Hi, we keep getting asked by companies that build welding cells for a robot arm they can bolt into their own machines. I want us to make one: a six-axis arm for MIG welding, delivered with its torch and wire feed fitted, about 1,500 a year. It should carry 12 kg and reach 1.65 m to the wrist centre. Moved one at a time, the three main axes should do 175°/s, the next two 360°/s and the last 500°/s. The load may hang off-centre: 20 Nm about axes four and five, 10 Nm about the last. Cells often have a workpiece on every side, so the base needs a full 360° turn, and the arm must still stop mechanically if a drive runs away.

Builders give us three M16 floor bolts on a 504 mm circle, with two 35 mm locating sleeves, and 400 V three-phase with 3.4 kW average. The tool face is ISO 9409-1-40-4-M6. Our welding partner's 500 A water-cooled torch mounts on two M6 at 42 mm, and its feed unit on four M6 at 144 × 126 mm. The torch has to give way in a crash. Expect spatter, grinding dust and washing down, so IP67. Keep it under 350 kg complete, because that's what their lift trucks take. A fitter must be able to release any single brake at the robot itself.

They'll pay about €30,000 without cabinet or welding source, so it has to cost us under €18,000 to build. We have a general machine shop with milling, turning, grinding, gear cutting, sheet metal, welding, heat treatment and painting. Around us are iron and light-metal foundries, forges, plastic and rubber moulders, electronics assemblers and the usual drive and bearing suppliers.

**Design reasoning**

**What the arm has to hold**

With 12 kg at full reach I estimate holding torques of 1,133 Nm at axis 2, 322 Nm at axis 3, and about 20 Nm at axes 4 and 5. These are still to be tested. In hard acceleration, axis 3's 1,020 Nm peak puts up to 1,020 / 0.795 = 1,283 N across the wrist centre.

**Where the reach comes from**

1. *Links.* The shoulder stands 150 mm ahead of axis 1. The lower arm is 700 mm long, and the forearm is 795 mm long and set 115 mm above the elbow. Reach is 150 + 700 + √(795² + 115²) = 1,653 mm.

2. *No counterbalance.* A spring would unload axis 2, but it costs money and takes up swing room. An 11 Nm motor through 121:1 gives 1,331 Nm before losses, and the axis is rated at 1,170 Nm, so on my estimate it just holds the arm alone, which is still to be tested. The 16 Nm brake holds 1,936 Nm. The price is that the arm must be slung before a brake is released by hand. As a sling can be forgotten, the brake release board must be changed before the design is released: it may open the brakes of axes 2 and 3 only in short pulses, so that the arm sinks in small steps. Their length is to be tested with 12 kg at full reach.

3. *Wrist motors at the elbow.* Two 1.75 kg motors moved out to the wrist would travel about 0.75 m and add 26 Nm to axis 2, which has only 37 Nm to spare. They would also sit beside the arc. At the elbow they sit close to axis 3, and no cable enters the forearm.

**A full turn that still stops**

4. *Hollow axis 1.* A motor on the axis would push the cables outside, into the spatter. I put the motor 105 mm behind the axis, where a 21:84 gear pair drives a hollow cycloidal reducer. The cables rise through a 52 mm tube, and a loop in the base takes up the twist. The whole ratio is 36.75 × 4 = 147.

5. *Swinging stop.* A 40 mm pin on the frame runs at 205 mm radius. Against a fixed block 22 mm wide it would lose (20 + 11) / 205 rad, or 8.7°, on each side, leaving 343°. A toggle that swings 15° each way gives the full turn. The pin's 34 mm waist bends in a runaway, and the pin is then replaced.

6. *Buffers on axis 2.* Each is 50 mm across and 45 mm high. At 6 J/cm³ it takes 88 × 6 = 530 J at half its height.

**Getting three drives through one forearm**

7. *Axis 4.* Two spur stages, 14:102 and 13:104, give 58.3:1. A fourth cycloidal reducer would need a hollow centre and cost more. The last wheel has a 36 mm bore, so the other two drives pass through it. An eccentric bearing seat takes out the last stage's backlash.

8. *Gears without flank grinding.* The cost limit decides this. All twelve toothed pieces that we cut ourselves are hobbed to size and nitrided. Carburising and quenching would distort them and call for flank grinding.

9. *Axes 5 and 6.* A tube and a shaft inside it run to the wrist. Hypoid pairs of 4:60 and 6:60 turn the corner there, and a 15:20 bevel pair drives the flange. The whole ratios are 60 and 53.3.

10. *Forearm.* It is ductile iron, running in two 65 mm taper roller bearings. At the front bearing the peak load makes 1,283 × 0.497 = 638 Nm, or 26 MPa in the 65/37 mm section.

**Torch and hoses outside**

11. *Feeder on the elbow.* On the base it would need more than a metre of extra hose, bent by axes 2 and 3. On the elbow an 868 mm conduit reaches the torch. Taking a 36 mm conduit through the forearm would displace the wrist drives. Outside, the hose is quick to change, but the program must keep axes 4 and 6 from winding it up.

12. *Collision coupling.* A 550 N magnet holds a head on three cones. It carries about 26 Nm of twist before the head rides up and trips a switch.

**Materials and sealing**

13. *Iron for the links, aluminium for the smaller housings.* The 350 kg limit leaves room for ductile iron in the base, frame, lower arm, elbow housing and forearm. The gear case and the wrist's housing are aluminium. The gear case's 100 mm bearing seats are 0.07 mm tight: 40 K of warming takes 0.044 mm of that, and 0.026 mm remains.

14. *Sealed rooms.* Gear rooms have lip seals, O-rings or sealant. The covers over motors and electrics sit on foam squeezed by a third. The lower arm stays open, holds only jacketed cables, and drains through a 6 mm hole.

15. *One service plate.* Power, signals, brake buttons and the axis 1 oil drain share a plate at the rear of the base. Cables lie in bights, so it comes 120 mm off with everything connected. Brakes can hold the arm in pauses, which saves holding current.

**How 1,500 a year are made**

- Large housings and forearm: sand-cast iron. Joint faces and seats are milled, and the forearm's journals ground. They carry 3 mm of machining stock and draft.
- Gear case, wrist housing and wrist cover: gravity die-cast aluminium, then milled.
- Motor 3 cover and rear cover: die-cast, with even 4 mm walls.
- Gears: turned, hobbed, nitrided, seats ground.
- Shafts, cable tube, stop pin, tilt housing, cap ring, tool flange: turned, milled where needed, and ground where bearings or seals run. The tool flange is case-hardened.
- Torch mount, motor plate, eccentric, button guard: turned, milled or sawn 6061.
- Plates and brackets: laser-cut, with bends only in the two brackets.
- Gaskets: die-cut foam. Damper: moulded rubber.
- Two circuit boards: from an electronics assembler.
- Bought: motors with brakes and resolvers, cycloidal reducers, hypoid and bevel pairs, bearings, seals, buffers, connectors, coupling, torch and feeder. Axes 1 and 2 share one motor type, and axes 4 to 6 another, though motor 4 has its pinion cut on its shaft.

**Putting it together, and opening it again**

1. Join the frame, centre gear and reducer 1 on the bench, and set them over the cable tube. Add motor 1.
2. Fit reducer 2, motor 2 and the lower arm, then the elbow housing with its own drive.
3. Build the forearm into the gear case on the bench. Close the motor plate, set the backlash through motor 4's opening, then fit the three wrist motors one by one. Screw the whole to the elbow housing.
4. Load the wrist from its side, set its shims, and screw it to the forearm.
5. Draw in the harness, fit covers and panel, and fill with oil.
6. Fit feeder, coupling, torch and hose last.

The battery changes through the panel window, and every gear room has a filler and a drain.

**Against the brief**

- 12 kg payload: to be tested. On estimated holding torque, axis 2 has only 3 % in hand. Before release, that torque must be worked out again from weighed parts; above 1,170 Nm, axis 2 needs a stronger motor or a counterbalance.
- 1.65 m reach: met, 1,653 mm.
- Speeds, one axis at a time: to be tested under load. At 4,500 rpm, the motors' limit, the axes reach 184, 223, 223, 463, 450 and 506°/s, so axis 6 has only 1 % in hand. Lifting at full reach, axis 2 needs 1,133 × 3.05 = 3.5 kW from a 2.9 kW motor, which can give that only briefly. Axis 4 also turns drives 5 and 6, and axis 5 turns drive 6, so axis 6 can fall well below 500°/s when they move together.
- Off-centre load: to be tested. The drives' rated 70, 50 and 17 Nm cover it, but the wrist's bought gears have yet to be proved.
- Full turn: met by the arm itself, ±180°, with the hard stop about half a degree beyond. To be tested with the two welding lines, which run outside from the base to the feeder.
- Mechanical stop: missed on axes 4 to 6, which have no stop or buffer of their own and rely on the controller's limits. Before release, axes 5 and 6 need fixed stops, and axis 4 a swinging one like axis 1's, which leaves it about one turn. Axis 6 keeps less than a turn, and its stop takes a few degrees from axis 5, as it must stand beside the flange's neck in the wrist's slot. To be tested on axes 1 to 3, which end on the pin and on buffers. I estimate an axis 2 overrun at 785 J, above the buffer's 530 J, so it is squeezed past half its height and then changed. The supplier must confirm the 6 J/cm³. A runaway motor also pushes on: over half the buffer's height, 22.5 mm at 166 mm radius, its 3,000 Nm peak at the axis and the arm's 1,133 Nm add 4,133 × 22.5 / 166 = 560 J. Before release, each axis 2 buffer must grow from 88 to at least (785 + 560) / 6 = 224 cm³ at the same height, with larger seats on arm and frame, and the rear one must be shaped to pass motor 1. Axis 3's front buffer, 40 mm across and 30 mm high, takes 37.7 × 6 = 226 J at half its height, but the motor's push and the weight alone bring (1,020 + 322) × 15 / 81 = 249 J. It must grow too, by a size to be worked out with the overrun's energy, and the rear one must be checked the same way.
- Floor bolts, sleeves, tool face, torch and feeder mounts: met, with three 18.5 mm holes on a 504 mm circle, two 35 mm seats, four M6 on a 40 mm circle, two M6 at 42 mm and four at 144 × 126 mm.
- 400 V: not shown, as it feeds the cabinet's drives; the motor supplier must confirm that the windings suit them. 3.4 kW average: to be tested on a real cycle, since the motors total 8.6 kW.
- Torch gives way: provided, release to be tested.
- IP67: to be tested.
- Under 350 kg: met, 288 kg with welding equipment.
- Brake release at the robot: met, one button per axis plus an enable button. It needs the cabinet's 24 V and a slung arm.
- Under €18,000: not costed. Unground gear flanks, shared motors, iron castings and the missing counterbalance serve it.
- Open with a supplier: reducer 1 needs main bearings for 4,000 Nm of tilt inside a 256 mm flange.
- Not yet in the model: it still lacks the pulsed brake release for axes 2 and 3, the stops on axes 4 to 6, the larger buffers on axes 2 and 3 with their seats, and the main bearings that reducer 1 needs.

design.py (build123d, millimetres) builds the pieces and their assembly, and ends with product, the parts list, where each made piece names the folder of its shop programs. Part 1 of 5:

FILE: design.py
import math
from functools import cache, partial
from typing import NamedTuple

from build123d import *


# ---------------------------------------------------------------- axes
# Each link has its own frame: x forward, y to the robot's left, z up, the origin on its axis.
SHOULDER_X, SHOULDER_Z = 150, 445
ARM_LENGTH = 700
ELBOW_RISE = 115
FOREARM_LENGTH = 795
FLANGE_REACH = 85
POSE = (41, 21, -8, -21, 83, 35)
RANGES = ((-180, 180), (-95, 155), (-180, 75), (-400, 400), (-120, 120), (-400, 400))
CENTRE, AXIS_2, AXIS_3, AXIS_4 = (0, 0), (SHOULDER_X, SHOULDER_Z), (0, ARM_LENGTH), (0, ELBOW_RISE)

# ---------------------------------------------------------------- shop standards
DRAFT = 1.5
STOCK = 3  # on the machined faces of castings
LEAD_IN = 0.6
GASKET, REBATE, FOAM = 1, 2, 1.5  # the gap under a cover, a gasket's rebate, and free foam over its gap: it is squeezed by a third
PITCH = {3: 0.5, 4: 0.7, 5: 0.8, 6: 1, 8: 1.25, 10: 1.5, 12: 1.75}
CLEARANCE = {3: 3.4, 4: 4.5, 5: 5.5, 6: 6.6, 8: 9, 10: 11, 12: 13.5}
KEYWAYS = {3: (1.8, 1.4), 4: (2.5, 1.8), 5: (3, 2.3), 8: (4, 3.3)}  # DIN 6885 width: depth in the shaft, in the hub
PILOT_PLAY = 0.04  # comes off the spigot; twice where the seat is too large for a boring head
PRESS = {10: 0.02, 18: 0.025, 30: 0.03, 50: 0.035, 80: 0.04, 120: 0.07}  # up to a diameter: the interference, twice IT6 or more
RING_PRESS, SEAL_PRESS = 0.01, 0.2  # of ball bearings between shoulders, and of rubber rims
LIGHT_METAL_PRESS, CONE_PRESS = 0.015, 0.015  # what a small seat in aluminium loses when warm, and the fit of a cone that isn't slid to set its bearing
CUP_PRESS = 0.015  # of drawn cups: N6 in steel, and so R6 in aluminium
DRAW_FIT = 0.01  # of a keyed gear that a thread in the shaft's end draws on, so that no force passes a bearing
CIRCLIPS = {47: (1.75, 49.5, 4.4)}  # DIN 472 bore: thickness, groove, width
SHIM = 0.5  # the middle of a set in steps of 0.025
PIN, PIN_LENGTH, PIN_PLAY = 4, 8, 0.02  # the ISO 2338 dowels of the torch mount
SLOT_ROOM = 1  # at each end of a dowel's slot
EDGE_BREAK = 0.3  # round the milled faces of the iron castings


# ---------------------------------------------------------------- sketches and features
# A side is "+X", "-Y" and so on. A level is measured along that axis, a point across it as (y, z), (x, z) or (x, y).
def press(d):
    return next(tight for size, tight in PRESS.items() if d <= size)


def sign(side):
    return 1 if side[0] == "+" else -1


def opposite(side):
    return ("-" if side[0] == "+" else "+") + side[1]


def spot(side, level, point=CENTRE):
    a, b = point[:2]
    return Vector({"X": (level, a, b), "Y": (a, level, b), "Z": (a, b, level)}[side[1]])


def plane(side, level, point=CENTRE):
    return Plane(spot(side, level, point), x_dir=spot(side, 0, (1, 0)), z_dir=spot(side, sign(side)))


def on(side, level, point=CENTRE, angle=0):
    """The place of a piece that stands on that side, turned by angle about its own axis."""
    return plane(side, level, point).location * Rot(0, 0, angle)


def polar(radius, angle, centre=CENTRE):
    return centre[0] + radius * math.cos(math.radians(angle)), centre[1] + radius * math.sin(math.radians(angle))


def bolt_circle(d, count, centre=CENTRE, start=0):
    return [polar(d / 2, start + 360 * k / count, centre) for k in range(count)]


def rotated(corners, angle, centre=CENTRE):
    return [(*polar(c[1], angle + 90, polar(c[0], angle, centre)), *c[2:]) for c in corners]


def rectangle(a0, a1, b0, b1, radius=0):
    return [(a0, b0, radius), (a1, b0, radius), (a1, b1, radius), (a0, b1, radius)]


def square(size, centre=CENTRE, radius=0):
    return rectangle(centre[0] - size / 2, centre[0] + size / 2, centre[1] - size / 2, centre[1] + size / 2, radius)


def niche(point, reach, half):
    """A rounded outline about a screw that runs on by reach, through the wall beside it."""
    (a, b), (da, db) = point, reach
    return rectangle(a + min(da, 0) - half, a + max(da, 0) + half, b + min(db, 0) - half, b + max(db, 0) + half, half - 0.5)


def symmetric(corners):
    """One half of an outline, completed across a = 0."""
    return [*corners, *[(-c[0], *c[1:]) for c in reversed(corners) if c[0]]]


def rounded(corners):
    """Where each corner (a, b, radius) begins, its middle, and where it ends."""
    corners = [c for k, c in enumerate(corners) if math.dist(c[:2], corners[k - 1][:2]) > 1e-6]
    points, arcs = [Vector(c[0], c[1]) for c in corners], []
    for k, (corner, here) in enumerate(zip(corners, points)):
        radius = corner[2] if len(corner) > 2 else 0
        back, ahead = (points[k - 1] - here).normalized(), (points[(k + 1) % len(points)] - here).normalized()
        if not radius:
            arcs.append((here, here, here))
            continue
        half = math.radians(back.get_angle(ahead)) / 2
        reach = radius / math.tan(half)
        arcs.append((here + back * reach, here + (back + ahead).normalized() * (radius / math.sin(half) - radius), here + ahead * reach))
    return arcs


def outline(corners):
    arcs, edges = rounded(corners), []
    for (start, middle, end), following in zip(arcs, arcs[1:] + arcs[:1]):
        if (end - start).length > 1e-6:
            edges.append(Edge.make_three_point_arc(start, middle, end))
        if (following[0] - end).length > 1e-6:
            edges.append(Edge.make_line(end, following[0]))
    face = Face(Wire(edges))
    return face if face.normal_at().Z > 0 else outline(corners[::-1])


def flat_sketch(side, corners):
    flip = plane(side, 0).y_dir.dot(spot(side, 0, (0, 1)))
    return outline([(c[0], c[1] * flip, *c[2:]) for c in corners])


def sketch(side, level, corners):
    return flat_sketch(side, corners).moved(on(side, level))


def oval(side, level, a0, a1, below, above, fullness):
    """A section of a flowing body, widest on the parting b = 0. A fullness of 0.7 gives an ellipse, 3 nearly a rectangle."""
    middle, quarters = (a0 + a1) / 2, []
    for height, weight in zip((below, above), fullness):
        for end in (a0, a1):
            corner = end + math.copysign(0.04 * height, middle - end)
            quarters.append(Edge.make_bezier(*[spot(side, level, p) for p in ((end, 0), (corner, height), (middle, height))], weights=[1, weight, 1]))
    return Face(Wire(quarters))


def prism(side, level, corners, height, draft=0, edge=0):
    """An outline extruded toward side, with draft, and with a radius round its far edge."""
    face = flat_sketch(side, corners)
    solid = Solid.extrude_taper(face, (0, 0, height), draft) if draft else Solid.extrude(face, (0, 0, height))
    if edge:
        solid = solid.fillet(edge, solid.faces().sort_by(Axis.Z)[-1].edges())
    return solid.moved(on(side, level))


def parted(corners, low, parting, high, edge=0):
    """An outline in (x, z), drafted both ways from the mould's parting."""
    return prism("+Y", parting, corners, high - parting, DRAFT, edge).fuse(prism("-Y", parting, corners, parting - low, DRAFT, edge))


def revolved(axis, profile, point=CENTRE, start=0):
    """A profile of (radius, level, corner radius) turned about an axis through point."""
    return Solid.revolve(outline(profile).moved(Plane.XZ.location), 360, Axis.Z).moved(on("+" + axis, 0, point, start))


def sleeve(bore, d, low, high):
    return rectangle(bore / 2, d / 2, low, high)


def stepped(start, steps, chamfer=0.5):
    """The outside of a shaft from start through steps of (diameter, up to level), its outer edges chamfered."""
    profile, level = [], start
    for k, (d, end) in enumerate(steps):
        before, after = steps[k - 1][0] if k else 0, steps[k + 1][0] if k + 1 < len(steps) else 0
        profile += [(d / 2 - chamfer, level), (d / 2, level + chamfer)] if d - before > 2.5 * chamfer else [(d / 2, level)]
        profile += [(d / 2, end - chamfer), (d / 2 - chamfer, end)] if d - after > 2.5 * chamfer else [(d / 2, end)]
        level = end
    return profile


def shaft(start, steps, bore=0, chamfer=0.5):
    return [(bore / 2, start), *stepped(start, steps, chamfer), (bore / 2, steps[-1][1])]


class Flat(NamedTuple):
    """A milled face: stock comes off above level. The outline is a pocket's wall, or lies in the air."""

    name: str
    side: str
    level: float
    corners: list
    stock: float = STOCK + 1
    pocket: bool = False

    def solids(self):
        return [prism(self.side, self.level, self.corners, self.stock)]


class Bore(NamedTuple):
    """A round seat that begins at level. cored: the hole that is there before."""

    name: str
    side: str
    level: float
    point: tuple
    d: float
    depth: float
    cored: float = 0
    lead_in: float = LEAD_IN

    def solids(self):
        r, c = self.d / 2, self.lead_in
        mouth = [(r, -c), (r + c, 0)] if c else [(r, 0)]
        return [revolved("Z", [(0, -self.depth), (r, -self.depth), *mouth, (0, 0)]).moved(on(self.side, self.level, self.point))]


class Ring(NamedTuple):
    """A ring-shaped cut about the centre. It leaves a spigot with a lead-in or, without one, a recess."""

    name: str
    side: str
    level: float
    inner: float
    outer: float
    depth: float
    lead_in: float = 0

    def solids(self):
        r, c = self.inner / 2, self.lead_in
        return [revolved("Z", [(r, -self.depth), (self.outer / 2, -self.depth), (self.outer / 2, 0), (r - c, 0), (r, -c)]).moved(on(self.side, self.level))]


class Holes(NamedTuple):
    """Holes that begin at level. kind: drill, ream, tap, or spot for a flat bottom. drilled: depth of the pilot hole."""

    name: str
    side: str
    level: float
    points: list
    d: float
    depth: float
    kind: str = "drill"
    through: bool = False
    fine: float = 0
    drilled: float = 0

    @property
    def pitch(self):
        return self.fine or PITCH[self.d]

    @property
    def pilot(self):
        if self.kind == "tap":
            return round(self.d - self.pitch + 0.01, 1), self.drilled or self.depth + (0 if self.through else math.ceil(3 * self.pitch))
        return (self.d - 0.2, self.depth + (0 if self.through else 1)) if self.kind == "ream" else (self.d, self.depth)

    def solids(self):
        d, depth = self.pilot
        point = 0 if self.through or self.kind == "spot" else d / 2 * math.tan(math.radians(20))
        step = [(d / 2, -depth), (d / 2, -self.depth)] if depth > self.depth else []
        hole = revolved("Z", [(0, -depth - point), *step, (self.d / 2, -self.depth), (self.d / 2, 0), (0, 0)])
        return [hole.moved(on(self.side, self.level, p)) for p in self.points]

    def threads(self):
        end = self.level - sign(self.side) * self.depth
        return [{"male": False, "d": self.d, "pitch": self.pitch, "from": spot(self.side, self.level, p), "to": spot(self.side, end, p)} for p in self.points]


class Screws(NamedTuple):
    """Screws with their heads toward side. They clamp grip, and their threads begin at level."""

    name: str
    side: str
    level: float
    points: list
    size: int
    length: float
    grip: float
    standard: str = "ISO4762"

    @property
    def seat(self):
        return self.level + sign(self.side) * self.grip

    def tapped(self, through=0, drilled=0):
        return Holes(self.name, self.side, self.level, self.points, self.size, through or math.ceil(self.length - self.grip + 1.5 * PITCH[self.size]), "tap", bool(through), drilled=drilled)

    def clearance(self, thickness=0):
        return Holes(self.name, self.side, self.seat, self.points, CLEARANCE[self.size], thickness or self.grip, through=True)

    def clearance_from_joint(self, gap=0):
        return Holes(self.name, opposite(self.side), self.level + sign(self.side) * gap, self.points, CLEARANCE[self.size], self.grip - gap, through=True)

    def counterbores(self, d, depth):
        return Holes(self.name, self.side, self.seat + sign(self.side) * depth, self.points, d, depth, "spot")

    def placed(self, frame):
        return [frame * on(self.side, self.seat, p) * make_screw(self.standard, self.size, self.length) for p in self.points]

    @property
    def copies(self):
        return numbered(self.name, len(self.points))


def numbered(name, count):
    return [f"{name}-{k + 1}" for k in range(count)]


def cut(*solids):
    add(list(solids), mode=Mode.SUBTRACT)


def blend(part, solid, radius):
    """Adds a solid to a casting, with a fillet in the corner where they meet."""
    before = part.part
    add(solid)
    seam = [edge for edge in part.edges(Select.LAST) if max(skin.shell().distance_to(edge @ 0.5) for skin in (before, solid)) < 1e-3]
    fillet(seam, radius)


def machine(features):
    cut(*[solid for feature in features for solid in feature.solids()])


def threads(features):
    return [t for f in features if isinstance(f, Holes) and f.kind == "tap" for t in f.threads()]


def oil_port(side, level, points, depth, sunk):
    """Seats for DIN 908 M10x1 plugs."""
    return [Holes("Oil port", side, level + sign(side) * sunk, points, 20, sunk, "spot"), Holes("Oil port", side, level, points, 10, 16, "tap", fine=1, drilled=depth)]


def circlip_groove(bore, level, way):
    """The clip bears on level; its groove runs on from there along way."""
    thickness, groove, _ = CIRCLIPS[bore]
    return groove, *sorted((level, level + way * (thickness + 0.1)))


def pin_holes(side, level, points, slip=False):
    """A dowel is pressed half its length into one piece, and slides into the other."""
    return Holes("Dowel", side, level, points, PIN + PIN_PLAY * slip, PIN_LENGTH / 2 + 0.5 * slip, "ream")


def hole_and_slot(side, level, points, d, depth, play=0):
    """For two dowels side by side: the first locates, and the second only clocks, so their distance may stray."""
    (a, b), half = points[1], (d + PIN_PLAY) / 2
    slot = rectangle(a - d / 2 - SLOT_ROOM, a + d / 2 + SLOT_ROOM, b - half, b + half, d / 2)
    return [Holes("Dowel", side, level, points[:1], d + play, depth, "ream"), Flat("Dowel slot", side, level - sign(side) * depth, slot, depth, True)]


def zero_mark(side, level, point, depth=2):
    """Two of these dimples face each other when an axis stands at zero; its turn count is set there."""
    return Holes("Zero mark", side, level, [point], 4, depth)


class SquareSeat(NamedTuple):
    """A shaft's seat with four flats: its ground round corners centre a hub, and the flats drive it."""

    d: float
    flats: float
    low: float
    high: float

    def solids(self):
        return [prism("+Z", self.low, rotated(rectangle(self.flats / 2, self.d, -self.d, self.d), angle), self.high - self.low) for angle in range(0, 360, 90)]

    def hole(self, low, high):
        return revolved("Z", sleeve(0, self.d - press(self.d), low, high)) & prism("+Z", low, square(self.flats + 0.02), high - low)


def keyseat(d, level, width, length):
    return Flat("Keyseat", "+X", d / 2 - KEYWAYS[width][0], rectangle(-width / 2, width / 2, level - length / 2, level + length / 2, width / 2), KEYWAYS[width][0] + 0.5, True)


# ---------------------------------------------------------------- bought drives
class Reducer(NamedTuple):
    """A cycloidal reducer. z = 0 is the carrier's output face, +z points to the motor."""

    carrier: float
    spigot: float
    flange: float
    flange_from: float
    flange_to: float
    length: float
    case_holes: tuple  # circle, count, thread
    carrier_holes: tuple
    crank_circle: float
    sun: float
    bore: float = 0


class Motor(NamedTuple):
    """An AC servo motor. z = 0 is its flange face, +z the shaft."""

    side: float
    flange: float
    lug: float
    length: float
    flute: float
    pilot: float
    pilot_height: float
    circle: float
    screw: int
    shaft: float
    shaft_length: float
    key: int
    end_thread: int
    shoulder: float = 0

    @property
    def cord(self):
        """Of the O-ring, half way up the pilot."""
        return 2 if self.pilot_height > 3 else 1


class Gear(NamedTuple):
    """A spur gear, its teeth from z = 0 to width and its hub beyond."""

    module: float
    teeth: int
    width: float
    bore: float = 0
    key: int = 0
    hub: float = 0
    length: float = 0
    shift: float = 0
    fit: float = 0

    @property
    def hole(self):
        return self.bore - (self.fit or press(self.bore))

    @property
    def tip(self):
        return self.module * (self.teeth + 2 + 2 * self.shift)

    @property
    def backlash(self):
        return 0.025 * self.module


def centres(a, b):
    return a.module * (a.teeth + b.teeth) / 2


REDUCER_1 = Reducer(176, 200, 256, 28, 42, 72, (236, 24, 8), (140, 9, 12), 128, 78, 66)
REDUCER_2 = Reducer(160, 186, 222, 17, 37, 64, (204, 16, 10), (124, 12, 12), 90, 20)
REDUCER_3 = Reducer(118, 133, 160, 17, 35, 54, (147, 16, 6), (84, 9, 10), 64, 14)
LARGE_MOTOR = Motor(130, 138, 12, 284, 21, 110, 5, 165, 8, 24, 30, 8, 8)
MEDIUM_MOTOR = Motor(100, 100, 10, 160, 22, 95, 5, 115, 8, 14, 26, 5, 5)
SMALL_MOTOR = Motor(60, 60, 8, 142, 12, 50, 3, 70, 4, 9, 33.5, 3, 3, 16)

# The spur gears are hobbed to size and nitrided, which leaves them round, in place of being carburised and flank ground
PINION_1 = Gear(2, 21, 16, LARGE_MOTOR.shaft, 8, 46, 56.5, fit=DRAW_FIT)
CENTRE_GEAR = Gear(2, 84, 12)
PINION_4 = Gear(0.8, 14, 10, shift=0.3)
LAY_WHEEL = Gear(0.8, 102, 8, 12, 4, 22, 14, -0.3)
LAY_PINION = Gear(1.25, 13, 18, shift=0.3)
WHEEL_4 = Gear(1.25, 104, 16, 36, shift=-0.3)
MOTOR_PINION = Gear(1, 20, 8, SMALL_MOTOR.shaft, 3, 16.5, 18, fit=DRAW_FIT)
TUBE_WHEEL = Gear(1, 80, 8, 25, 4, 34, 16)
SHAFT_WHEEL = Gear(1, 80, 8, 12, 4)
TUBE_GEAR = Gear(1.25, 30, 10, 25, 4, 33, 16)
WRIST_GEAR = Gear(1.25, 30, 10, 12, 4, 25, 22)
BEVEL_MODULE, BEVEL_TEETH, BEVEL_FACE = 2.5, (15, 20), 10.4
RATIO_1, RATIO_2, RATIO_3 = 36.75, 121, 121
HYPOID_TEETH, HYPOID_STARTS, HYPOID_LEADS, HYPOID_RIMS = 60, (4, 6), (18, 45), ((35.5, 46), (34.5, 44))
HYPOID_ROOT, HYPOID_TIP, HYPOID_HEAD, HYPOID_CLEARANCE = 3.6, 5.9, (-44, -27.5), 0.3  # the pinion's radii, the ends of its teeth, and the room under a tip
HYPOID_PLAY = 0.05  # degrees on each flank, which the shims take up

# ---------------------------------------------------------------- base
BASE_RADIUS, BASE_SEAT = 207, 140
FOOT_CIRCLE, FOOT_HEIGHT, FOOT_TIP = 504, 34, 283
BOX_REAR, BOX_HALF, BOX_TOP = -380, 122, 170
BOTTOM_RECESS, BOTTOM_RADIUS, BOTTOM_SHEET = 6, 194, 2
BOTTOM_TAIL = rectangle(-368, -120, -110, 110, 14)
TAPE_RADIUS, TAPE_REAR, TAPE_HALF, TAPE_WIDTH = 181, -357, 98, 5
PANEL_SHEET, PANEL_HALF, PANEL_LOW, PANEL_HIGH = 4, 114, 10, 162
PANEL_WINDOW, PANEL_REBATE = rectangle(-92, 92, 30, 142, 12), rectangle(-98, 98, 24, 148, 18)
PANEL_IN = BOX_REAR
PANEL_OUT = PANEL_IN - PANEL_SHEET
PANEL_TRAVEL = 120  # all that ends on the plate lies in bights, so it comes this far off with room for a hand behind it
POWER_INLET, SIGNAL_INLET = (68, 86), (26, 48)
# Six brake release buttons, and one that must be held with them. Each lies at the bottom of a well in the guard
BUTTON_ROW, BUTTON_PITCH, BUTTON_WELL, BUTTON_GUARD = (-26, 120), 18, 16, (130, 35, 8)
BUTTONS = [polar(BUTTON_PITCH * k, 0, BUTTON_ROW) for k in range(-3, 4)]
GUARD_SCREWS = Screws("Guard screw", "-X", PANEL_OUT, rotated([(-2.5 * BUTTON_PITCH, 12), (2.5 * BUTTON_PITCH, -12)], 0, BUTTON_ROW), 4, 12, BUTTON_GUARD[2], "ISO7380")
BUTTON_GUARD_CUTS = [Holes("Well", "-X", GUARD_SCREWS.seat, BUTTONS, BUTTON_WELL, GUARD_SCREWS.grip, through=True), GUARD_SCREWS.clearance()]
# Axis 1 drains from the floor of its reducer, through a hose to a valve on the connector plate
DRAIN, DRAIN_SEAT, DRAIN_VALVE, DRAIN_BORE, NIPPLE_HEIGHT = (-56, 0), BASE_SEAT - 22, (20, 82), 8, 22
# The stop pin swings the toggle against a wall of its pocket, which ends axis 1 just past a half turn each way
TOGGLE_PIVOT, TOGGLE_PIN, TOGGLE_HALF, TOGGLE_SWING, TOGGLE_SHEET, TOGGLE_SEAT = (-335, 0), 16, 20, 15, 12, BOX_TOP + 2
TOGGLE_REACH = 150  # the tip reaches well past the stop pin, which stays on the flank while it bends
TOGGLE_SOCKET = 8  # the pivot's shoulder stands this deep in the base, and keeps the blow off its thread
TOGGLE_POCKET = [c for hand in (1, -1) for c in rotated([(-23, TOGGLE_HALF * hand, 11), (110, TOGGLE_HALF * hand, 11)][::hand], TOGGLE_SWING * hand, TOGGLE_PIVOT)]
TUBE_D, TUBE_BORE, TUBE_COLLAR, TUBE_LIP, TUBE_RING, TUBE_TOP = 60, 52, 74, 4, BASE_SEAT + 6, 296
CARRIER_SCREWS_1 = Screws("Carrier screw 1", "-Z", BASE_SEAT, bolt_circle(*REDUCER_1.carrier_holes[:2]), 12, 40, 22)
BOTTOM_SCREWS = Screws("Bottom screw", "-Z", BOTTOM_RECESS, [*[polar(188, a) for a in (0, 60, 120, 240, 300)], *rectangle(-340, -210, -104, 104)], 6, 12, BOTTOM_SHEET, "ISO7380")
PANEL_SCREWS = Screws("Panel screw", "-X", BOX_REAR, [(y, z) for y in (-100, 0, 100) for z in (18, 154)], 6, 12, PANEL_SHEET, "ISO7380")
BASE_PORT = polar(186, 96)
MEDIA_SEAT, MEDIA_INLETS, COUPLING_THREAD, COUPLING_HEIGHT, EARTH_POINT = BOX_TOP - 2, [(-230, -190), (-230, -231)], 25, 36, (-332, -90)
MEDIA_SCREWS = Screws("Coupling plate screw", "+Z", MEDIA_SEAT, [(-294, -92), (-268, -92)], 8, 20, 10)
TUBE_LANES = [((-8, -14), 14), ((10, -14), 10), ((-16, 4), 9), ((-8, 17), 6), ((15, 3), 9), ((6, 17), 6)]  # place and diameter of each cable in axis 1
# The harness is clamped under the roof, and lies in a loop round the drum: a metre of it shares the twist of axis 1
CLAMP_X, CLAMP_Z, CLAMP_BLOCK, CLAMP_BORE, CABLE_SQUEEZE = -150, 59, (30, 86, 33), 54, 0.92
CLAMP_SCREWS = Screws("Harness clamp screw", "-Z", CLAMP_Z + CLAMP_BLOCK[2], [(CLAMP_X, -33), (CLAMP_X, 33)], 6, 80, 2 * CLAMP_BLOCK[2])
HARNESS_LOOP = [(CLAMP_X - 22, 0, CLAMP_Z, 0), (CLAMP_X + 20, 0, CLAMP_Z, 0), (-68, 66, 50, 90), (0, 135, 40, 0), (135, 0, 36, -90), (130, -70, 36, -100), (65, -136, 36, 180), (0, -72, 36, 90)]  # x, y, z, heading
PANEL_BIGHTS = [  # for each lane: across the box, the bight's end, and back
    ((-322, 19, 101), (-322, -50, 98), (-268, -98, 96), (-222, -53, 92)), ((-335, 13, 105), (-337, 57, 121), (-290, 92, 120), (-234, 36, 61)),
    ((-326, 24, 68), (-322, -50, 73), (-275, -91, 80), (-225, -42, 78)), ((-308, -29, 122), (-320, 38, 120), (-282, 98, 99), (-224, 53, 54)),
    ((-322, 24, 54), (-322, -56, 55), (-274, -96, 54), (-226, -54, 46)), ((-326, -8, 113), (-326, 50, 113), (-282, 90, 84), (-234, 46, 37)),
]
ZERO_POST, ZERO_POST_TOP = (0, -153), 178
BASE_CUTS = [
    Flat("Underside", "-Z", 0, rectangle(-395, 305, -270, 270), STOCK),
    Bore("Bottom plate recess", "-Z", 0, CENTRE, 2 * BOTTOM_RADIUS + 2, BOTTOM_RECESS, 346, 0),
    Flat("Bottom plate recess", "-Z", BOTTOM_RECESS, rectangle(-369, -120, -111, 111, 14), BOTTOM_RECESS, True),
    Bore("Tape rebate", "-Z", BOTTOM_RECESS, CENTRE, 2 * TAPE_RADIUS, REBATE, 346, 0),
    Flat("Tape rebate", "-Z", BOTTOM_RECESS + REBATE, rectangle(TAPE_REAR, -120, -TAPE_HALF, TAPE_HALF, 19), REBATE, True),
    Holes("Locating sleeve seat", "-Z", 0, bolt_circle(FOOT_CIRCLE, 3)[1:], 35, 12, "spot"),
    BOTTOM_SCREWS.tapped(),
    CARRIER_SCREWS_1.counterbores(22, 5),
    Holes("Drain", "-Z", DRAIN_SEAT - 5, [DRAIN], 22, 5, "spot"),
    Holes("Drain", "-Z", DRAIN_SEAT, [DRAIN], 10, 10, "tap", fine=1, drilled=BASE_SEAT + 1 - DRAIN_SEAT),
    Flat("Harness clamp pad", "-Z", CLAMP_SCREWS.level, rectangle(CLAMP_X - 24, CLAMP_X + 24, -54, 54, 11), STOCK + 1, True),
    CLAMP_SCREWS.tapped(),
    Flat("Reducer face", "+Z", BASE_SEAT + 4, square(210)),
    Bore("Carrier seat", "+Z", BASE_SEAT + 4, CENTRE, REDUCER_1.carrier, 4),
    Bore("Cable tube seat", "+Z", BASE_SEAT, CENTRE, TUBE_COLLAR, TUBE_LIP),
    Bore("Cable way", "+Z", BASE_SEAT - TUBE_LIP, CENTRE, TUBE_BORE + 4, 21),
    CARRIER_SCREWS_1.clearance_from_joint(),
    Holes("Floor bolt M16", "+Z", FOOT_HEIGHT + 1, bolt_circle(FOOT_CIRCLE, 3), 36, 3, "spot"),
    Holes("Floor bolt M16", "+Z", FOOT_HEIGHT - 2, bolt_circle(FOOT_CIRCLE, 3), 18.5, FOOT_HEIGHT - 2, through=True),
    Holes("Extra stop", "+Z", 124, [BASE_PORT], 24, 9, "spot"),
    Holes("Extra stop", "+Z", 115, [BASE_PORT], 12, 22, "tap"),
    Holes("Fitting holes", "+Z", 129, [(194, -45), (194, 45)], 6, 10, "tap"),
    zero_mark("+Z", ZERO_POST_TOP, ZERO_POST),
    Flat("Toggle pocket", "+Z", TOGGLE_SEAT, TOGGLE_POCKET, TOGGLE_SHEET + 4, True),
    Bore("Toggle screw seat", "+Z", TOGGLE_SEAT, TOGGLE_PIVOT, TOGGLE_PIN, TOGGLE_SOCKET, 0, 0),
    Holes("Toggle screw", "+Z", TOGGLE_SEAT - TOGGLE_SOCKET, [TOGGLE_PIVOT], 12, 21, "tap"),
    Flat("Coupling plate seat", "+Z", MEDIA_SEAT, rectangle(-348, -236, -135, -72, 11), 3, True),
    MEDIA_SCREWS.tapped(),
    Holes("Earthing point", "+Z", MEDIA_SEAT, [EARTH_POINT], 8, 12, "tap"),
    Flat("Panel face", "-X", BOX_REAR, rectangle(-130, 130, -5, 175), 7),
    PANEL_SCREWS.tapped(),
    Flat("Gasket rebate", "-X", BOX_REAR + REBATE, PANEL_REBATE, REBATE, True),
]

# ---------------------------------------------------------------- turning frame
DRUM_RADIUS, DRUM_LOW, DECK = 140, BASE_SEAT + REDUCER_1.flange_to, 300
MOTOR_1 = (-centres(PINION_1, CENTRE_GEAR), 0)
RING_RADIUS, RING_FACE, MOTOR_2_FACE = 145, -110, 6
NECK_ROWS = [  # level, rear, front, right, left, fullness of each side
    (214, 50, 126, -40, 40, (1.2, 0.7)), (240, 46, 178, -62, 70, (1.2, 0.7)), (266, 44, 236, -68, 76, (1.5, 0.7)), (296, 46, 248, -68, 56, (1.8, 0.8)),
    (330, 54, 254, -66, 24, (2, 1)), (366, 66, 266, -62, 4, (2, 1.2)), (400, 80, 274, -56, 1, (2, 1.2)),
]
CARRIER_2 = -112
CASE_2 = CARRIER_2 + REDUCER_2.flange_to
STOP_PIN, STOP_PIN_TOP, STOP_PIN_LENGTH, STOP_PIN_D, STOP_SHANK = (205, 0), 264, 107, 40, 36
# The soft stop pin is the cushion of axis 1. Its waist bends in a runaway, and the pin is then changed.
STOP_WAIST, STOP_WAIST_LENGTH, STOP_SOCKET = 34, 18, 35
STOP_PIN_SEAT = STOP_PIN_TOP + STOP_WAIST_LENGTH
# The first mesh of axis 1, its bearing and the lip of the tube's seal all lie under the oil
OIL_LEVEL, MESH_1_TOP, CENTRE_BEARING, TUBE_SEAL, GUIDE_GROOVE = 264, 250, 242, 268, (TUBE_D + 7, 298, 300)
# The centre gear stands on a 6815 in the reducer's hold flange, and the frame's shoulder leaves it end float
SUN_BEARING, END_FLOAT = (75, 95, 10), 0.3
SUN_BEARING_SEAT = REDUCER_1.length + 4 - SUN_BEARING[2]
SET_SCREW, SET_SCREW_FACE = (0, 300), STOP_PIN[0] + STOP_SHANK / 2 + 10
# Two polyurethane buffers end axis 2; one that has stopped a runaway is changed.
# The arm has no counterbalance, and is slung before a brake is released by hand.
BUFFER_Z, BUFFER_Y, BUFFER_SEAT, BUFFER_D, BUFFER_HEIGHT, BUFFER_STUD = 166, -86, 12, 50, 45, (10, 20)
STOP_LUG = 43  # the front of the lug on the lower arm
# The rear buffer rides on that lug; the front one stands on the drafted flank of the frame's sector
FRONT_BUFFER = Pos(SHOULDER_X, 0, SHOULDER_Z) * Rot(0, RANGES[1][1], 0) * Pos(STOP_LUG + BUFFER_HEIGHT - 2, 0, 0) * Rot(0, 0, DRAFT) * on("-X", 0, (BUFFER_Y, BUFFER_Z))
FRONT_BUFFER_HOLE = Holes("Buffer", "+Z", 0, [CENTRE], BUFFER_STUD[0], BUFFER_STUD[1] + 3, "tap")
CASE_SCREWS_1 = Screws("Case screw 1", "-Z", DRUM_LOW, bolt_circle(*REDUCER_1.case_holes[:2]), 8, 30, 14)
CASE_SCREWS_2 = Screws("Case screw 2", "-Y", CASE_2, bolt_circle(*REDUCER_2.case_holes[:2], AXIS_2), 10, 35, 20)
MOTOR_SCREWS_1 = Screws("Motor screw 1", "+Z", DECK, bolt_circle(LARGE_MOTOR.circle, 4, MOTOR_1, 45), 8, 20, LARGE_MOTOR.lug)
MOTOR_SCREWS_2 = Screws("Motor screw 2", "+Y", MOTOR_2_FACE, bolt_circle(LARGE_MOTOR.circle, 4, AXIS_2, 45), 8, 20, LARGE_MOTOR.lug)
PINION_1_END = MESH_1_TOP - (CENTRE_GEAR.width + PINION_1.width) / 2
DRAW_SCREW_1 = Screws("Draw screw 1", "-Z", DECK - LARGE_MOTOR.shaft_length, [MOTOR_1], LARGE_MOTOR.end_thread, 50, DECK - LARGE_MOTOR.shaft_length - PINION_1_END)
DRAW_SCREW_2 = Screws("Draw screw 2", "-Y", MOTOR_2_FACE - LARGE_MOTOR.shaft_length, [AXIS_2], LARGE_MOTOR.end_thread, 40, 30)
DRUM_CLIP_SCREW = Screws("Clip screw", "-Y", 2 - DRUM_RADIUS, [(0, 212)], 6, 10, 2)
RING_PORTS, DRUM_PORT, LIFTING_EYE = [polar(108, 62, AXIS_2), polar(108, 262, AXIS_2)], (0, 234), polar(130, 5, AXIS_2)
DRUM_FILLER, FILLER_SEAT, RING_PORT_SEAT = (-50, -96), 291, -4
LEVEL_PORT = (0, OIL_LEVEL + 4.5)  # axis 1 is filled to the lower edge of this hole, in the drum's right side
FRAME_CUTS = [
    Flat("Drum face", "-Z", DRUM_LOW, square(2 * DRUM_RADIUS + 6), 6.5),
    Bore("Reducer 1 seat", "-Z", DRUM_LOW, CENTRE, REDUCER_1.spigot, 38, 190),
    Bore("Collar face", "-Z", CENTRE_BEARING - 4, CENTRE, 124, 4, 92, 0),
    Bore("Centre gear bearing seat", "-Z", CENTRE_BEARING, CENTRE, 100, 10, 54),  # H7: the outer ring of the 6816 stands still under its load, and slides in
    Bore("Bearing relief", "-Z", CENTRE_BEARING + 10, CENTRE, 93, TUBE_SEAL - CENTRE_BEARING - 19, 54, 0),
    Bore("Seal seat", "-Z", TUBE_SEAL - 9, CENTRE, 80, 9, 54),
    Bore("Cable tube way", "-Z", TUBE_SEAL, CENTRE, TUBE_D + 4, DECK + 6 - TUBE_SEAL, 54, 0),
    CASE_SCREWS_1.tapped(),
    Bore("Room for the stop pin to bend", "-Z", STOP_PIN_SEAT - 46, STOP_PIN, STOP_PIN_D + 16, 46, 0, 0),
    Bore("Stop pin seat", "-Z", STOP_PIN_SEAT, STOP_PIN, STOP_SHANK, STOP_SOCKET),
    Flat("Motor 1 face", "+Z", DECK, rectangle(-200, -34, -95, 95, 11), 7, True),
    Bore("Motor 1 pilot", "+Z", DECK, MOTOR_1, LARGE_MOTOR.pilot, 6),
    Bore("Pinion way", "+Z", DECK - 6, MOTOR_1, 52, DECK - 3 - PINION_1_END),
    MOTOR_SCREWS_1.tapped(drilled=12),
    *oil_port("+Z", FILLER_SEAT, [DRUM_FILLER], 20, 4),
    Flat("Ring face", "-Y", RING_FACE, square(250, AXIS_2)),
    Bore("Reducer 2 flange room", "-Y", RING_FACE, AXIS_2, REDUCER_2.flange + 2, CASE_2 - RING_FACE, 178),
    Bore("Reducer 2 seat", "-Y", CASE_2, AXIS_2, REDUCER_2.spigot, 32, 178),
    CASE_SCREWS_2.tapped(),
    Flat("Clip seat", "-Y", DRUM_CLIP_SCREW.level, rectangle(-34, 34, 200, 242, 11), 3, True),
    DRUM_CLIP_SCREW.tapped(),
    *oil_port("-Y", 2 - DRUM_RADIUS, [LEVEL_PORT], 20, 3),
    Flat("Motor 2 face", "+Y", MOTOR_2_FACE, square(156, AXIS_2, 11), 4, True),
    Bore("Motor 2 pilot", "+Y", MOTOR_2_FACE, AXIS_2, LARGE_MOTOR.pilot, 6, 44),
    Bore("Input gear way", "+Y", MOTOR_2_FACE - 6, AXIS_2, 54, 20, 44),
    MOTOR_SCREWS_2.tapped(),
    Holes("Oil filler recess", "+Y", 8, [polar(116, 62, AXIS_2)], 48, 11, "spot"),
    Holes("Fitting hole", "+Y", 7, [polar(135, 41, AXIS_2)], 6, 9, "tap"),
    Holes("Lifting eye", "+Y", 8, [LIFTING_EYE], 22, 13, "spot"),
    Holes("Lifting eye", "+Y", -5, [LIFTING_EYE], 10, 16, "tap"),
    *oil_port("+Y", RING_PORT_SEAT, RING_PORTS, 20, 34),
    *oil_port("+Y", DRUM_RADIUS - 2, [DRUM_PORT], 20, 3),
    Flat("Set screw slot", "+X", SET_SCREW_FACE, rectangle(-7, 7, 286, 328, 7), 29, True),
    Holes("Set screw", "+X", SET_SCREW_FACE, [SET_SCREW], 8, 11, "tap", True),
    zero_mark("-Y", -DRUM_RADIUS, (0, DRUM_LOW + 6)),
    zero_mark("+X", SHOULDER_X + 122, (RING_FACE + 4, SHOULDER_Z), 3),
]

# ---------------------------------------------------------------- lower arm
ARM_OUT, ARM_PARTING, ARM_IN, ARM_WALL = -228, -186, -114, 8
ARM_ROWS = [(20, 96, ARM_OUT), (130, 78, ARM_OUT), (240, 68, ARM_OUT), (350, 63, ARM_OUT), (460, 58, ARM_OUT), (570, 57, -224), (680, 70, -210)]  # level, half the width, outer face
HUB_2, HUB_3, HUB_BEVEL, HUB_FACE, HUB_3_FACE, HUB_SHEET = 101, 76, 7, -229, -213, 2
CARRIER_3, HUB_ROOMS = -95, (87.5, 62.5)
DAMPER_SIZE, DAMPER_HEIGHT, DAMPER_WEB = 56, 16, 6
STOP_BLOCK, FRONT_PAD, FRONT_DAMPER = 62, 74, (-180, 282)
HARNESS_PORTS, HARNESS_PORT, GROMMET_SEATS, GROMMET_BEAD = (250, 500), 44, (-73, -63), (47, 5, 8)
GROMMET_GROOVES = [((ARM_PARTING, z), GROMMET_BEAD[0], x + GROMMET_BEAD[1], x + GROMMET_BEAD[2]) for x, z in zip(GROMMET_SEATS, HARNESS_PORTS)]
# A polyurethane buffer on each side of the stop block ends axis 3; each stands on a stud, so the lug meets no metal
ELBOW_BUFFER, ELBOW_BUFFER_SEAT, ELBOW_BUFFER_SIZE, ELBOW_BUFFER_STUD = (-117, 619), STOP_BLOCK - 1, (40, 30), (8, 13)
REAR_BUFFER, REAR_BUFFER_SEAT, REAR_BUFFER_SIZE, REAR_BUFFER_STUD = (-121, 605), 4 - STOP_BLOCK, (50, 20), (8, 10)
HARNESS_SLOT = rectangle(-4, 32, 424, 506, 17)
CLIP_POINTS, CLIP_EYE = [(18, 540), (38, 140)], (19.5, 13.8)
CARRIER_SCREWS_2 = Screws("Carrier screw 2", "-Y", CARRIER_2, bolt_circle(*REDUCER_2.carrier_holes[:2]), 12, 40, 22)
CARRIER_SCREWS_3 = Screws("Carrier screw 3", "-Y", CARRIER_3, bolt_circle(*REDUCER_3.carrier_holes[:2], AXIS_3), 10, 35, 20)
HUB_SCREWS_2 = Screws("Shoulder cap screw", "-Y", HUB_FACE, bolt_circle(172, 4, CENTRE, 45), 5, 10, HUB_SHEET, "ISO7380")
HUB_SCREWS_3 = Screws("Elbow cap screw", "-Y", HUB_3_FACE, bolt_circle(124, 4, AXIS_3, 45), 5, 10, HUB_SHEET, "ISO7380")
DAMPER_SCREW = Screws("Damper screw", "+X", FRONT_PAD, [FRONT_DAMPER], 6, 16, DAMPER_WEB)  # the damper is a guard only
CLIP_SCREWS = Screws("Clip screw", "-Y", HUB_FACE, CLIP_POINTS, 6, 10, 2)
HOSE_BRACKET_SCREWS = Screws("Hose bracket screw", "-Y", HUB_FACE, [(18, 250), (18, 340)], 6, 12, 3)
ARM_CUTS = [
    Flat("Shoulder hub face", "+Y", CARRIER_2 + 4, square(2 * HUB_2 + 6, CENTRE, 40), 4, True),
    Bore("Carrier 2 seat", "+Y", CARRIER_2 + 4, CENTRE, REDUCER_2.carrier, 4),
    Flat("Elbow hub face", "+Y", CARRIER_3 + 4, square(2 * HUB_3 + 6, AXIS_3, 40), 4, True),
    Bore("Carrier 3 seat", "+Y", CARRIER_3 + 4, AXIS_3, REDUCER_3.carrier, 4),
    Flat("Harness slot", "+Y", ARM_IN - ARM_WALL - 3, HARNESS_SLOT, ARM_WALL + 4, True),
    CARRIER_SCREWS_2.clearance_from_joint(),
    CARRIER_SCREWS_3.clearance_from_joint(),
    Flat("Shoulder cap face and bosses", "-Y", HUB_FACE, rectangle(-100, 100, -100, 556)),
    Bore("Elbow cap face", "-Y", HUB_3_FACE - 9, AXIS_3, 2 * HUB_3 - 12, 9, 104, 0),
    CARRIER_SCREWS_2.counterbores(22, 5),
    CARRIER_SCREWS_3.counterbores(21, 5),
    HUB_SCREWS_2.tapped(),
    HUB_SCREWS_3.tapped(),
    CLIP_SCREWS.tapped(through=12),
    HOSE_BRACKET_SCREWS.tapped(through=10),
    Flat("Damper seat", "+X", FRONT_PAD, square(DAMPER_SIZE + 14, FRONT_DAMPER, 11), 6, True),
    DAMPER_SCREW.tapped(drilled=13.5),
    Flat("Rear buffer seat", "-X", REAR_BUFFER_SEAT, square(REAR_BUFFER_SIZE[0] + 20, REAR_BUFFER, 11), 10, True),
    Holes("Rear buffer", "-X", REAR_BUFFER_SEAT, [REAR_BUFFER], REAR_BUFFER_STUD[0], REAR_BUFFER_STUD[1] + 2, "tap", drilled=14),
    Bore("Buffer face", "-X", -BUFFER_SEAT - 9, (BUFFER_Y, BUFFER_Z), BUFFER_D + 3, 9, 0, 0),
    Holes("Buffer", "-X", -BUFFER_SEAT, [(BUFFER_Y, BUFFER_Z)], BUFFER_STUD[0], BUFFER_STUD[1] + 3, "tap"),
    Bore("Buffer face", "+X", ELBOW_BUFFER_SEAT + 7, ELBOW_BUFFER, ELBOW_BUFFER_SIZE[0] + 6, 7, 0, 0),
    Holes("Buffer", "+X", ELBOW_BUFFER_SEAT, [ELBOW_BUFFER], ELBOW_BUFFER_STUD[0], ELBOW_BUFFER_STUD[1] + 2, "tap"),
    Holes("Drain", "-Y", HUB_FACE, [(0, 104)], 6, 12, through=True),  # for water that gets in at the slot
    zero_mark("+X", HUB_2, (CARRIER_2 - 2, 0), 3),
    zero_mark("+X", HUB_3 - 4, (CARRIER_3 - 3, ARM_LENGTH + 24), 4),
    *[Bore("Grommet face", "-X", x - 6, (ARM_PARTING, z), 66, 6, 36, 0) for x, z in zip(GROMMET_SEATS, HARNESS_PORTS)],
    *[Bore("Grommet seat", "-X", x, (ARM_PARTING, z), HARNESS_PORT, 20, 36) for x, z in zip(GROMMET_SEATS, HARNESS_PORTS)],
]

# ---------------------------------------------------------------- elbow housing and gear case
ELBOW_RIGHT, ELBOW_PARTING, ELBOW_LEFT, ELBOW_WALL = -94, 13, 120, 9
CASE_LOW, BAY_LOW, ELBOW_TOP = -8, 77, 223
BAY_REAR, PLATE_REAR, PLATE_FRONT, CASE_FLOOR, CASE_FRONT, NOSE = -50, 110, 124, 184, 200, 314
CASE_3 = CARRIER_3 + REDUCER_3.flange_to
MOTOR_3_FACE, WELL_FACE = 10, 112
REAR_COVER_DEPTH, MOTOR_COVER_DEPTH, COVER_WALL, COVER_LUG, COVER_WASHER = 62, 72, 4, 6, 10
WELL_OUTLINE = symmetric([(44, -80, 12), (68, -58, 12), (68, 54, 12), (48, 73, 12)])
HARNESS_ENTRY, SOCKET_DEPTH, PLUG_LENGTH = (13, 150), 10, 30
TRUNK_SOCKETS = list(zip(bolt_circle(46, 2, HARNESS_ENTRY, 180), (32, 25)))  # place and thread, for power and for signals
LEAD_NOTCH = rectangle(-19, 19, 44, 66, 6.5)  # for the leads of motor 3


def elbow_section(low, inset=0, corner=28):
    """The housing seen along the forearm; roof and floor have the draft."""
    right, left, bottom, top = ELBOW_RIGHT + inset, ELBOW_LEFT - inset, low + inset, ELBOW_TOP - inset
    under, over = max(corner - inset, 5), 28 - inset
    return [(right, bottom, under), (ELBOW_PARTING, bottom - 3, 150), (left, bottom, under), (left, top, over), (ELBOW_PARTING, top + 3, 150), (right, top, over)]


# The gear trains of axes 4 to 6
# The layshaft's front bearing sits in an eccentric, whose lever ends in front of motor 4. With the motor plate on, and through that motor's hole,
# a rod swings the lever until the last mesh just turns freely, and a key locks it. It is drawn so set, with both bearings in line.
MESH_ANGLE, MESH_SET, ECCENTRICITY, ECCENTRIC_D, LEVER_ANGLE = 46, 0.06, 1, 36, -55
LEVER, LEVER_EYE, LEVER_END = 48, 56, 61
ECCENTRIC_REAR, ECCENTRIC_FACE, ECCENTRIC_END = 179, 183, 192
LAYSHAFT = polar(centres(LAY_PINION, WHEEL_4) - MESH_SET, MESH_ANGLE, AXIS_4)
ECCENTRIC_AT, ECCENTRIC_BORE = polar(ECCENTRICITY, MESH_ANGLE + 90, LAYSHAFT), polar(ECCENTRICITY, MESH_ANGLE - 90 - LEVER_ANGLE)
LEVER_OUTLINE = [(-20, -22, 19), (LEVER_END, -14, 5), (LEVER_END, 14, 5), (-20, 22, 19)]
LEVER_SCREW = Screws("Lever screw", "-X", ECCENTRIC_FACE, [polar(LEVER, LEVER_ANGLE, ECCENTRIC_AT)], 5, 12, ECCENTRIC_FACE - ECCENTRIC_REAR)
ECCENTRIC_CUTS = [
    Ring("Spigot", "+Z", ECCENTRIC_END, ECCENTRIC_D - 0.02, 2 * LEVER_END + 22, ECCENTRIC_END - ECCENTRIC_FACE, LEAD_IN),
    Bore("Bearing seat", "-Z", ECCENTRIC_REAR, ECCENTRIC_BORE, 30, 9.1),
    Bore("Bearing relief", "-Z", ECCENTRIC_REAR + 9.1, ECCENTRIC_BORE, 25, 1, 0, 0),
    Flat("Screw slot", "-Z", ECCENTRIC_FACE + 0.5, rectangle(LEVER - 3, LEVER + 3, -10, 10, 2.95), LEVER_SCREW.grip + 0.5, True),
    Holes("Setting eye", "-Z", ECCENTRIC_REAR, [(LEVER_EYE, 0)], 4, LEVER_SCREW.grip, through=True),
]
MOTOR_4 = polar(centres(PINION_4, LAY_WHEEL), -56, LAYSHAFT)
MOTOR_5 = polar(centres(MOTOR_PINION, TUBE_WHEEL), 165, AXIS_4)
MOTOR_6 = polar(centres(MOTOR_PINION, SHAFT_WHEEL), 73, AXIS_4)
WRIST_MOTORS = (MOTOR_4, MOTOR_5, MOTOR_6)
WRIST_MOTOR_TURNS = (2, 0, 180)  # motor 4's screws keep off the layshaft's bearing seat, and motor 6's sockets meet their leads
SHAFT_WHEEL_X, TUBE_WHEEL_X, LAY_WHEEL_X, WHEEL_4_X = 126, 136, 156, 158
REAR_BEARING, FRONT_BEARING = 213, 275  # the shoulders for their outer rings
FOREARM_SEAT = 100 - press(100)  # a 32013 cup is still 0.02 tight in it at 60 C
CASE_POINTS = [(106, 182), (106, 88), (98, 8), (-80, 182), (-80, 88), (-72, 8), (ELBOW_PARTING, 211), (ELBOW_PARTING, 4)]
CASE_DOWELS, CASE_DOWEL, CASE_DOWEL_DEPTH = [(107, 48), (-81, 48)], 6, 9
CASE_RIBS = [((y, z), (0 if y == ELBOW_PARTING else math.copysign(20, y), 0 if 40 < z < 200 else math.copysign(20, z - 100))) for y, z in (*CASE_POINTS, *CASE_DOWELS)]
CASE_SCREWS_3 = Screws("Case screw 3", "-Y", CASE_3, bolt_circle(*REDUCER_3.case_holes[:2]), 6, 30, 18)
MOTOR_SCREWS_3 = Screws("Motor screw 3", "+Y", MOTOR_3_FACE, bolt_circle(MEDIUM_MOTOR.circle, 4, CENTRE, 45), 8, 20, MEDIUM_MOTOR.lug)
DRAW_SCREW_3 = Screws("Draw screw 3", "-Y", MOTOR_3_FACE - MEDIUM_MOTOR.shaft_length, [CENTRE], MEDIUM_MOTOR.end_thread, 40, 31)

END_GAP, PINION_WASHER, GEAR_WASHER = 0.5, (3.2, 12, 1), (4.3, 16, 1.5)  # a shaft ends short of its gear's face, so that the washer clamps the gear on the shoulder
MOTOR_PINION_SCREWS = Screws("Motor pinion screw", "+X", PLATE_REAR + SMALL_MOTOR.shaft_length, [MOTOR_5, MOTOR_6], SMALL_MOTOR.end_thread, 8, END_GAP + PINION_WASHER[2], "ISO7380")
WRIST_MOTOR_SCREWS = Screws("Wrist motor screw", "-X", PLATE_REAR, [p for m, turn in zip(WRIST_MOTORS, WRIST_MOTOR_TURNS) for p in bolt_circle(SMALL_MOTOR.circle, 4, m, 45 + turn)], 4, 14, SMALL_MOTOR.lug)
GEAR_CASE_SCREWS = Screws("Gear case screw", "+X", PLATE_REAR, CASE_POINTS, 8, 80, 66)
PLATE_SCREWS = Screws("Motor plate screw", "-X", PLATE_FRONT, [(-82, 164), (76, 4)], 5, 16, 8)  # they keep the gear case shut on the bench
PLATE_RIBS = list(zip(PLATE_SCREWS.points, [(-14, 14), (22, -20)]))
REAR_COVER_SCREWS = Screws("Rear cover screw", "-X", BAY_REAR, [(y, z) for y in (-80, 106) for z in (90, 182)], 5, 16, GASKET + COVER_LUG)
MOTOR_COVER_SCREWS = Screws("Motor cover screw", "+Y", WELL_FACE, [(x, z) for x in (-32, 32) for z in (-69, 64)], 5, 16, GASKET + COVER_LUG)
BRACKET_SHEET, BRACKET_TOP, BRACKET_POINTS = 4, 238, [(82, 182), (82, 112), (30, 182)]
BRACKET_SCREWS = [
    Screws("Bracket screw", "+Y", ELBOW_LEFT + 2, BRACKET_POINTS, 6, 10, BRACKET_SHEET),
    Screws("Bracket screw", "-Y", ELBOW_RIGHT - 2, BRACKET_POINTS[::2], 6, 10, BRACKET_SHEET),
]
ELBOW_PORTS, ELBOW_PORT_SEAT = [(-16, -50), (26, -40)], 88
ELBOW_CUTS = [
    Flat("Motor plate face", "+X", PLATE_REAR, rectangle(-115, 125, -15, 230), 7),
    GEAR_CASE_SCREWS.tapped(),
    *hole_and_slot("+X", PLATE_REAR, CASE_DOWELS, CASE_DOWEL, CASE_DOWEL_DEPTH),
    *oil_port("+X", ELBOW_PORT_SEAT, ELBOW_PORTS, 20, 6),
    Flat("Rear cover face", "-X", BAY_REAR, rectangle(-110, 136, 72, 240, 11), 7, True),
    REAR_COVER_SCREWS.tapped(),
    Bore("Reducer 3 flange room", "-Y", ELBOW_RIGHT - 1, CENTRE, REDUCER_3.flange + 8, CASE_3 - ELBOW_RIGHT + 1, 124, 0),
    Bore("Reducer 3 seat", "-Y", CASE_3, CENTRE, REDUCER_3.spigot, 24, 124),
    CASE_SCREWS_3.tapped(),
    Flat("Motor cover face", "+Y", WELL_FACE, rectangle(-84, 69, -96, 74, 11), 9, True),
    Flat("Motor 3 face", "+Y", MOTOR_3_FACE, square(104, CENTRE, 11), 6, True),
    Bore("Motor 3 pilot", "+Y", MOTOR_3_FACE, CENTRE, MEDIUM_MOTOR.pilot, 6, 32),
    Holes("Input gear way", "+Y", MOTOR_3_FACE - 6, [CENTRE], 40, 15, "spot"),
    MOTOR_SCREWS_3.tapped(drilled=14),
    MOTOR_COVER_SCREWS.tapped(),
    Flat("Lead notch", "+Y", WELL_FACE - 26, LEAD_NOTCH, 26, True),
    Holes("Fitting hole", "+X", 93, [(47, -54)], 6, 9, "tap"),
    zero_mark("-Y", ELBOW_RIGHT, (89, 30)),
    *[Holes("Bracket boss", s.side, s.level + sign(s.side) * 4, s.points, 26, 4, "spot") for s in BRACKET_SCREWS],
    *[s.tapped(drilled=9.5) for s in BRACKET_SCREWS],
]
CASE_PORTS = [(44, 16), (-45, 196)]
GEAR_CASE_CUTS = [
    Flat("Joint face", "-X", PLATE_FRONT, rectangle(-115, 125, -35, 230)),
    Flat("Lever pad", "-X", ECCENTRIC_FACE, rotated([(-24, -26, 22), (LEVER_END + 3, -21, 9), (LEVER_END + 3, 21, 9), (-24, 26, 22)], LEVER_ANGLE, ECCENTRIC_AT), STOCK, True),
    Bore("Rear bearing mouth", "-X", CASE_FLOOR - 1, AXIS_4, 103, 3, 84, 0),
    Bore("Rear bearing seat", "-X", CASE_FLOOR + 2, AXIS_4, FOREARM_SEAT, REAR_BEARING - CASE_FLOOR - 2, 84),
    Bore("Eccentric seat", "-X", ECCENTRIC_FACE, ECCENTRIC_AT, ECCENTRIC_D, ECCENTRIC_END + 0.5 - ECCENTRIC_FACE),
    LEVER_SCREW.tapped(),
    PLATE_SCREWS.tapped(),
    GEAR_CASE_SCREWS.clearance_from_joint(PLATE_FRONT - PLATE_REAR),
    *hole_and_slot("-X", PLATE_FRONT, CASE_DOWELS, CASE_DOWEL, CASE_DOWEL_DEPTH),
    Flat("Nose face", "+X", NOSE, square(150, AXIS_4)),
    Bore("Seal seat", "+X", NOSE, AXIS_4, 110, 11, 84),
    Bore("Front bearing seat", "+X", NOSE - 11, AXIS_4, FOREARM_SEAT, NOSE - 11 - FRONT_BEARING, 84),
    Flat("Zero notch", "+X", NOSE - 3, rectangle(-76, -64, ELBOW_RISE - 2, ELBOW_RISE + 2, 1.95), 3, True),
    GEAR_CASE_SCREWS.counterbores(20, 42),
    *oil_port("+X", CASE_FRONT - 2, CASE_PORTS, 18, 3),
    Holes("Equipment pad", "+X", 215, [(-46, -14), (0, -14)], 6, 10, "tap"),
    Holes("Fitting holes", "+X", CASE_FRONT, [(ELBOW_PARTING + y, 206) for y in (-22, 22)], 5, 7, "tap"),
]
MOTOR_PLATE_CUTS = [
    *[Bore("Motor pilot", "-X", PLATE_REAR, m, SMALL_MOTOR.pilot, 3.5) for m in WRIST_MOTORS],
    WRIST_MOTOR_SCREWS.tapped(drilled=9.5),
    Holes("Pinion way", "-X", PLATE_REAR + 3.5, WRIST_MOTORS, 24, 10.5, through=True),
    *[Bore("Bearing seat", "+X", PLATE_FRONT, p, 22, 6) for p in (AXIS_4, LAYSHAFT)],
    Holes("Bearing relief", "+X", PLATE_FRONT - 6, [AXIS_4, LAYSHAFT], 18, 1, "spot"),
    Holes("Gear case screw", "-X", PLATE_REAR, CASE_POINTS, 9, PLATE_FRONT - PLATE_REAR, through=True),
    PLATE_SCREWS.counterbores(10, 6),
    PLATE_SCREWS.clearance(),
    Holes("Dowel", "-X", PLATE_REAR, CASE_DOWELS, CASE_DOWEL, PLATE_FRONT - PLATE_REAR, "ream", True),
]
REAR_COVER_FACE = BAY_REAR - GASKET
REAR_COVER_BACK = REAR_COVER_FACE - REAR_COVER_DEPTH
REAR_COVER_CUTS = [
    Flat("Joint face", "+X", REAR_COVER_FACE, rectangle(-100, 125, 70, 230), 2),
    REAR_COVER_SCREWS.counterbores(10, 2),
    REAR_COVER_SCREWS.clearance_from_joint(GASKET),
    *[Bore("Socket hole", "-X", REAR_COVER_BACK - 1, point, thread + 0.3, COVER_WALL + 2, 0, 0) for point, thread in TRUNK_SOCKETS],
]
MOTOR_COVER_CUTS = [
    Flat("Joint face", "-Y", WELL_FACE + GASKET, square(170), 2),
    MOTOR_COVER_SCREWS.counterbores(10, 2),
    MOTOR_COVER_SCREWS.clearance_from_joint(GASKET),
]

# ---------------------------------------------------------------- forearm and wrist
WRIST_BACK = -185  # the wrist's joint face, from its centre
FOREARM_END, FOREARM_FACE = WHEEL_4_X + WHEEL_4.width - 3, FOREARM_LENGTH + WRIST_BACK
FOREARM_RADIUS, COLLAR_RADIUS, COLLAR = 45, 68, NOSE + 2
JOURNAL, SEAL_TRACK, BEARING_WIDTH, WHEEL_SPIGOT, TUBE_BEARING = 65, 80, 23, 60, FOREARM_FACE - 17
TUBE_CLIP_GROOVE = circlip_groove(47, TUBE_BEARING + 12, 1)
WRIST_SECTION = symmetric([(0, -56, 48), (56, -37, 15), (58, 60, 16), (0, 62, 100)])
WRIST_RADIUS, WRIST_SEAM, COVER_TOP, COVER_PILOT, SLOT_HALF = 67, 44, 72, 107, 12.5
WRIST_OUTLINE = [(WRIST_RADIUS, -79.5, 66), (WRIST_RADIUS, 79.5, 66), (-98, 51, 12), (-98, -51, 12)]
# The inside of the wrist
PINION_5, PINION_6 = (30, 22.5), (-30, 22.5)
GEAR_FLOOR, NEEDLE_FLOOR, RETAINER_SHEET = -156, -54, 4
GEAR_POCKET = symmetric([(24, -36, 16), (52, 0, 20), (52, 45, 22)])
TILT_DRUM, TILT_HALF, TILT_HUB, TILT_BORE, TILT_LOW, TILT_HIGH = 90, 23, 62, 42.5, -43, 40
TILT_SEAL, TILT_SEALS, WHEEL_5_BACK, WHEEL_6_BACK = 17, (100, 105), 48, -51
# Two preloads, each with its own setting. The nut on the bevel shaft draws its taper bearing against the thrust bearing under wheel 6.
# The shim under the cover then loads the two taper bearings of the tilt housing. The other shims set the meshes.
THRUST_CAGE, THRUST_RACE = 3, 1
THRUST_FLOOR = WHEEL_6_BACK - THRUST_CAGE - THRUST_RACE - SHIM
SPINDLE_CUP, MIDDLE_CUP, COVER_CUP, STACK_WIDTH, MIDDLE_WIDTH = -58.5, -31, 43, 13.25, 15  # the backs of the three cups, and the bearings' widths
STACK_SEAT, MIDDLE_SEAT, FRONT_SEAT, TAIL_SEAT = [d - press(d) for d in (40, 47, 37, 35)]  # for the cups of 30203, 32005, 32904 and 30202
FAR_BOSS, FAR_CAP, CAP_HEIGHT = -81, 42, 7
BEVEL_COLLAR, WHEEL_6_FRONT = -28, MIDDLE_CUP - MIDDLE_WIDTH - SHIM
WHEEL_6_SEAT, PINION_SEAT, FLANGE_SEAT = SquareSeat(22, 18, -56, WHEEL_6_FRONT + 0.3), SquareSeat(16, 13, BEVEL_COLLAR, -18), SquareSeat(19, 16, -24, -6)
# The flange runs in two taper bearings back to back; its end screw clamps their cones on a shim, which gives the preload.
# A second shim, between the flange's collar and the front cone, is chosen first: it sets the bevel wheel's distance from the apex.
FLANGE_CUPS, FLANGE_CONES, FLANGE_SEAL, FLANGE_COLLAR, CAP_RING_SEAT = (23.5, -24.5), (35.5, -36.25), 36, 24, (37, -37)
FLANGE_D, FLANGE_NECK, FLANGE_TAIL, BEVEL_WHEEL_BACK = 50, 20, -35.5, FLANGE_CONES[1] + 11 + SHIM
# The dowels run in upright slots: they fix side and roll, and the wrist slides only toward the drive tube, to set its backlash.
WRIST_DOWELS, WRIST_DOWEL, WRIST_DOWEL_LENGTH = [(0, 53), (0, -44)], 5, 12
